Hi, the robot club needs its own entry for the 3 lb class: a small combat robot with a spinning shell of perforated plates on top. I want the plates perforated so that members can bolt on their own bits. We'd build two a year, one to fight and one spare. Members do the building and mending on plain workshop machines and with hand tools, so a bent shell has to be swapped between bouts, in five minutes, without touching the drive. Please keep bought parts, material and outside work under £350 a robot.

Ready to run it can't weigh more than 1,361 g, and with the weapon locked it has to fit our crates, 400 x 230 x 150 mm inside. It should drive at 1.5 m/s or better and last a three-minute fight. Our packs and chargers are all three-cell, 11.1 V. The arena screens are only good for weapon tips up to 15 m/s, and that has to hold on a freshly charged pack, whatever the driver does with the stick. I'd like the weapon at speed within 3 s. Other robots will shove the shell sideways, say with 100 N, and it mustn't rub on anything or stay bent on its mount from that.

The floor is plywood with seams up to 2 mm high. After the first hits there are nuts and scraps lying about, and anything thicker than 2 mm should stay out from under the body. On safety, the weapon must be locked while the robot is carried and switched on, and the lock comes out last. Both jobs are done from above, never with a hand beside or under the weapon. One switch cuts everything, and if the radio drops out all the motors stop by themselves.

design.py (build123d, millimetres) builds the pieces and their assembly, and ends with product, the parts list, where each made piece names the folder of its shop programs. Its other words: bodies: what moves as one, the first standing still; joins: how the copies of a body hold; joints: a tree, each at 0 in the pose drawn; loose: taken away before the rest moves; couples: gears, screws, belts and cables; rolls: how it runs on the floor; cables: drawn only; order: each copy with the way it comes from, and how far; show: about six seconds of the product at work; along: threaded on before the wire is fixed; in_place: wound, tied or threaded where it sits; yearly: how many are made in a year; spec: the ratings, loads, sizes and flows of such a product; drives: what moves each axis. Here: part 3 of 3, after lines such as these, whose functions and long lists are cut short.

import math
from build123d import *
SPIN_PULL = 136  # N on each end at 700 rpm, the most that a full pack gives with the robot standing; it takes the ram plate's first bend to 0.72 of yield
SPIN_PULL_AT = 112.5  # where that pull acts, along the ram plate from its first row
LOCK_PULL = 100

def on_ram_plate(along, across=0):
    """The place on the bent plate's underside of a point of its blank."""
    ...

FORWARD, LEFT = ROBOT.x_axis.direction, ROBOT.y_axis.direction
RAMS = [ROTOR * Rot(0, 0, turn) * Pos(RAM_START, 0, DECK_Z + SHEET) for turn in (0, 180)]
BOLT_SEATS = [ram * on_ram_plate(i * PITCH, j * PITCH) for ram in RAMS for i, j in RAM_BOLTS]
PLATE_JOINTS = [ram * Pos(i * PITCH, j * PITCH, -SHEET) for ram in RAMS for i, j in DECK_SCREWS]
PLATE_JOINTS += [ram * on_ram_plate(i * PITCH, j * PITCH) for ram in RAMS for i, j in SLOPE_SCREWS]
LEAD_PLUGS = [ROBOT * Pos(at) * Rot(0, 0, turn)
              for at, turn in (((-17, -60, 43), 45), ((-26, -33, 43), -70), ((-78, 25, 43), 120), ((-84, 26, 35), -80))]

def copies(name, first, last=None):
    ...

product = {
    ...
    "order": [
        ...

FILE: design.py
        {"put": ["Power plug-1"], "from": -LEFT, "travel": 55},
        {"put": ["Balance plug-1"], "from": -LEFT, "travel": 55},
        {"put": ["Battery plug-1", "Battery socket-1"], "from": -LEFT, "travel": 45},
        {"put": ["Lead plug-2"], "from": LEAD_PLUGS[1].x_axis.direction, "travel": 55},
        {"put": ["Phase plug-1"], "path": [LEFT * -6, [0, 0, 35]]},
        *[{"put": [plug], "from": [0, 0, 1], "travel": 35} for plug in ("Lead plug-1", "Lead plug-4", "Lead plug-3", "Power plug-2")],
        *[step for k, out in ((1, -LEFT), (2, LEFT)) for step in (
            {"group": f"wheel {k}", "steps": [{"put": [f"Wheel-{k}"]}, {"put": [f"Tread-{k}"], "in_place": "wound"}]},
            {"put": [f"@wheel {k}"], "from": out, "travel": 20},
            {"put": [f"Jam nut-{2 * k - 1}"], "from": out, "travel": 12},
            {"put": [f"Jam nut-{2 * k}"], "from": out, "travel": 8})],
        {"group": "shell", "steps": [
            {"put": ["Deck-1"]},
            {"put": copies("Ram plate", 1, 2), "from": [0, 0, 1], "travel": 60},
            *[step for k, seat in enumerate(BOLT_SEATS, 1) for step in (
                {"put": [f"Ram bolt-{k}"], "from": -seat.z_axis.direction, "travel": 35},
                {"put": [f"Ram nut-{k}"], "from": seat.z_axis.direction, "travel": 32})],
            {"put": copies("Plate screw", 1, 10), "from": [0, 0, 1], "travel": 12},
            {"put": copies("Lock nut", 1, 10), "from": [0, 0, -1], "travel": 8},
            *[step for k, first in ((1, 11), (2, 14)) for out in [PLATE_JOINTS[first].z_axis.direction] for step in (
                {"put": [f"Slope plate-{k}"], "from": out, "travel": 25},
                {"put": copies("Plate screw", first, first + 2), "from": out, "travel": 12},
                {"put": copies("Lock nut", first, first + 2), "from": -out, "travel": 8})],
        ]},
        {"put": ["@shell"], "from": [0, 0, 1], "travel": 80},
        {"put": ["Lock pin-1"], "from": [0, 0, 1], "travel": 45},  # it holds the rotor while the nut is tightened
        {"put": ["Coupling nut-1"], "from": [0, 0, 1], "travel": 25},
    ],
    "show": [
        {"move": {"weapon lock": LOCK_PULL}, "seconds": 0.8},
        {"move": {"spinner": 360}, "seconds": 1.2},
        {"move": {"spinner": 1440, "roll": 300}, "seconds": 2.5, "steady": True},
        {"move": {"spinner": 2160, "roll": 0}, "seconds": 2, "steady": True},
    ],
    "spec": {"grams": 1350, "size": [202, 358, 134], "volts": 11.1, "run_hours": 0.05,
             "loads": [{"joint": "spinner", "newton_metres": 0.49},
                       *[{"on": f"Ram plate-{k}", "newtons": SPIN_PULL, "way": ram.x_axis.direction, "at": (ram * on_ram_plate(SPIN_PULL_AT)).position}
                         for k, ram in enumerate(RAMS, 1)]]},
}
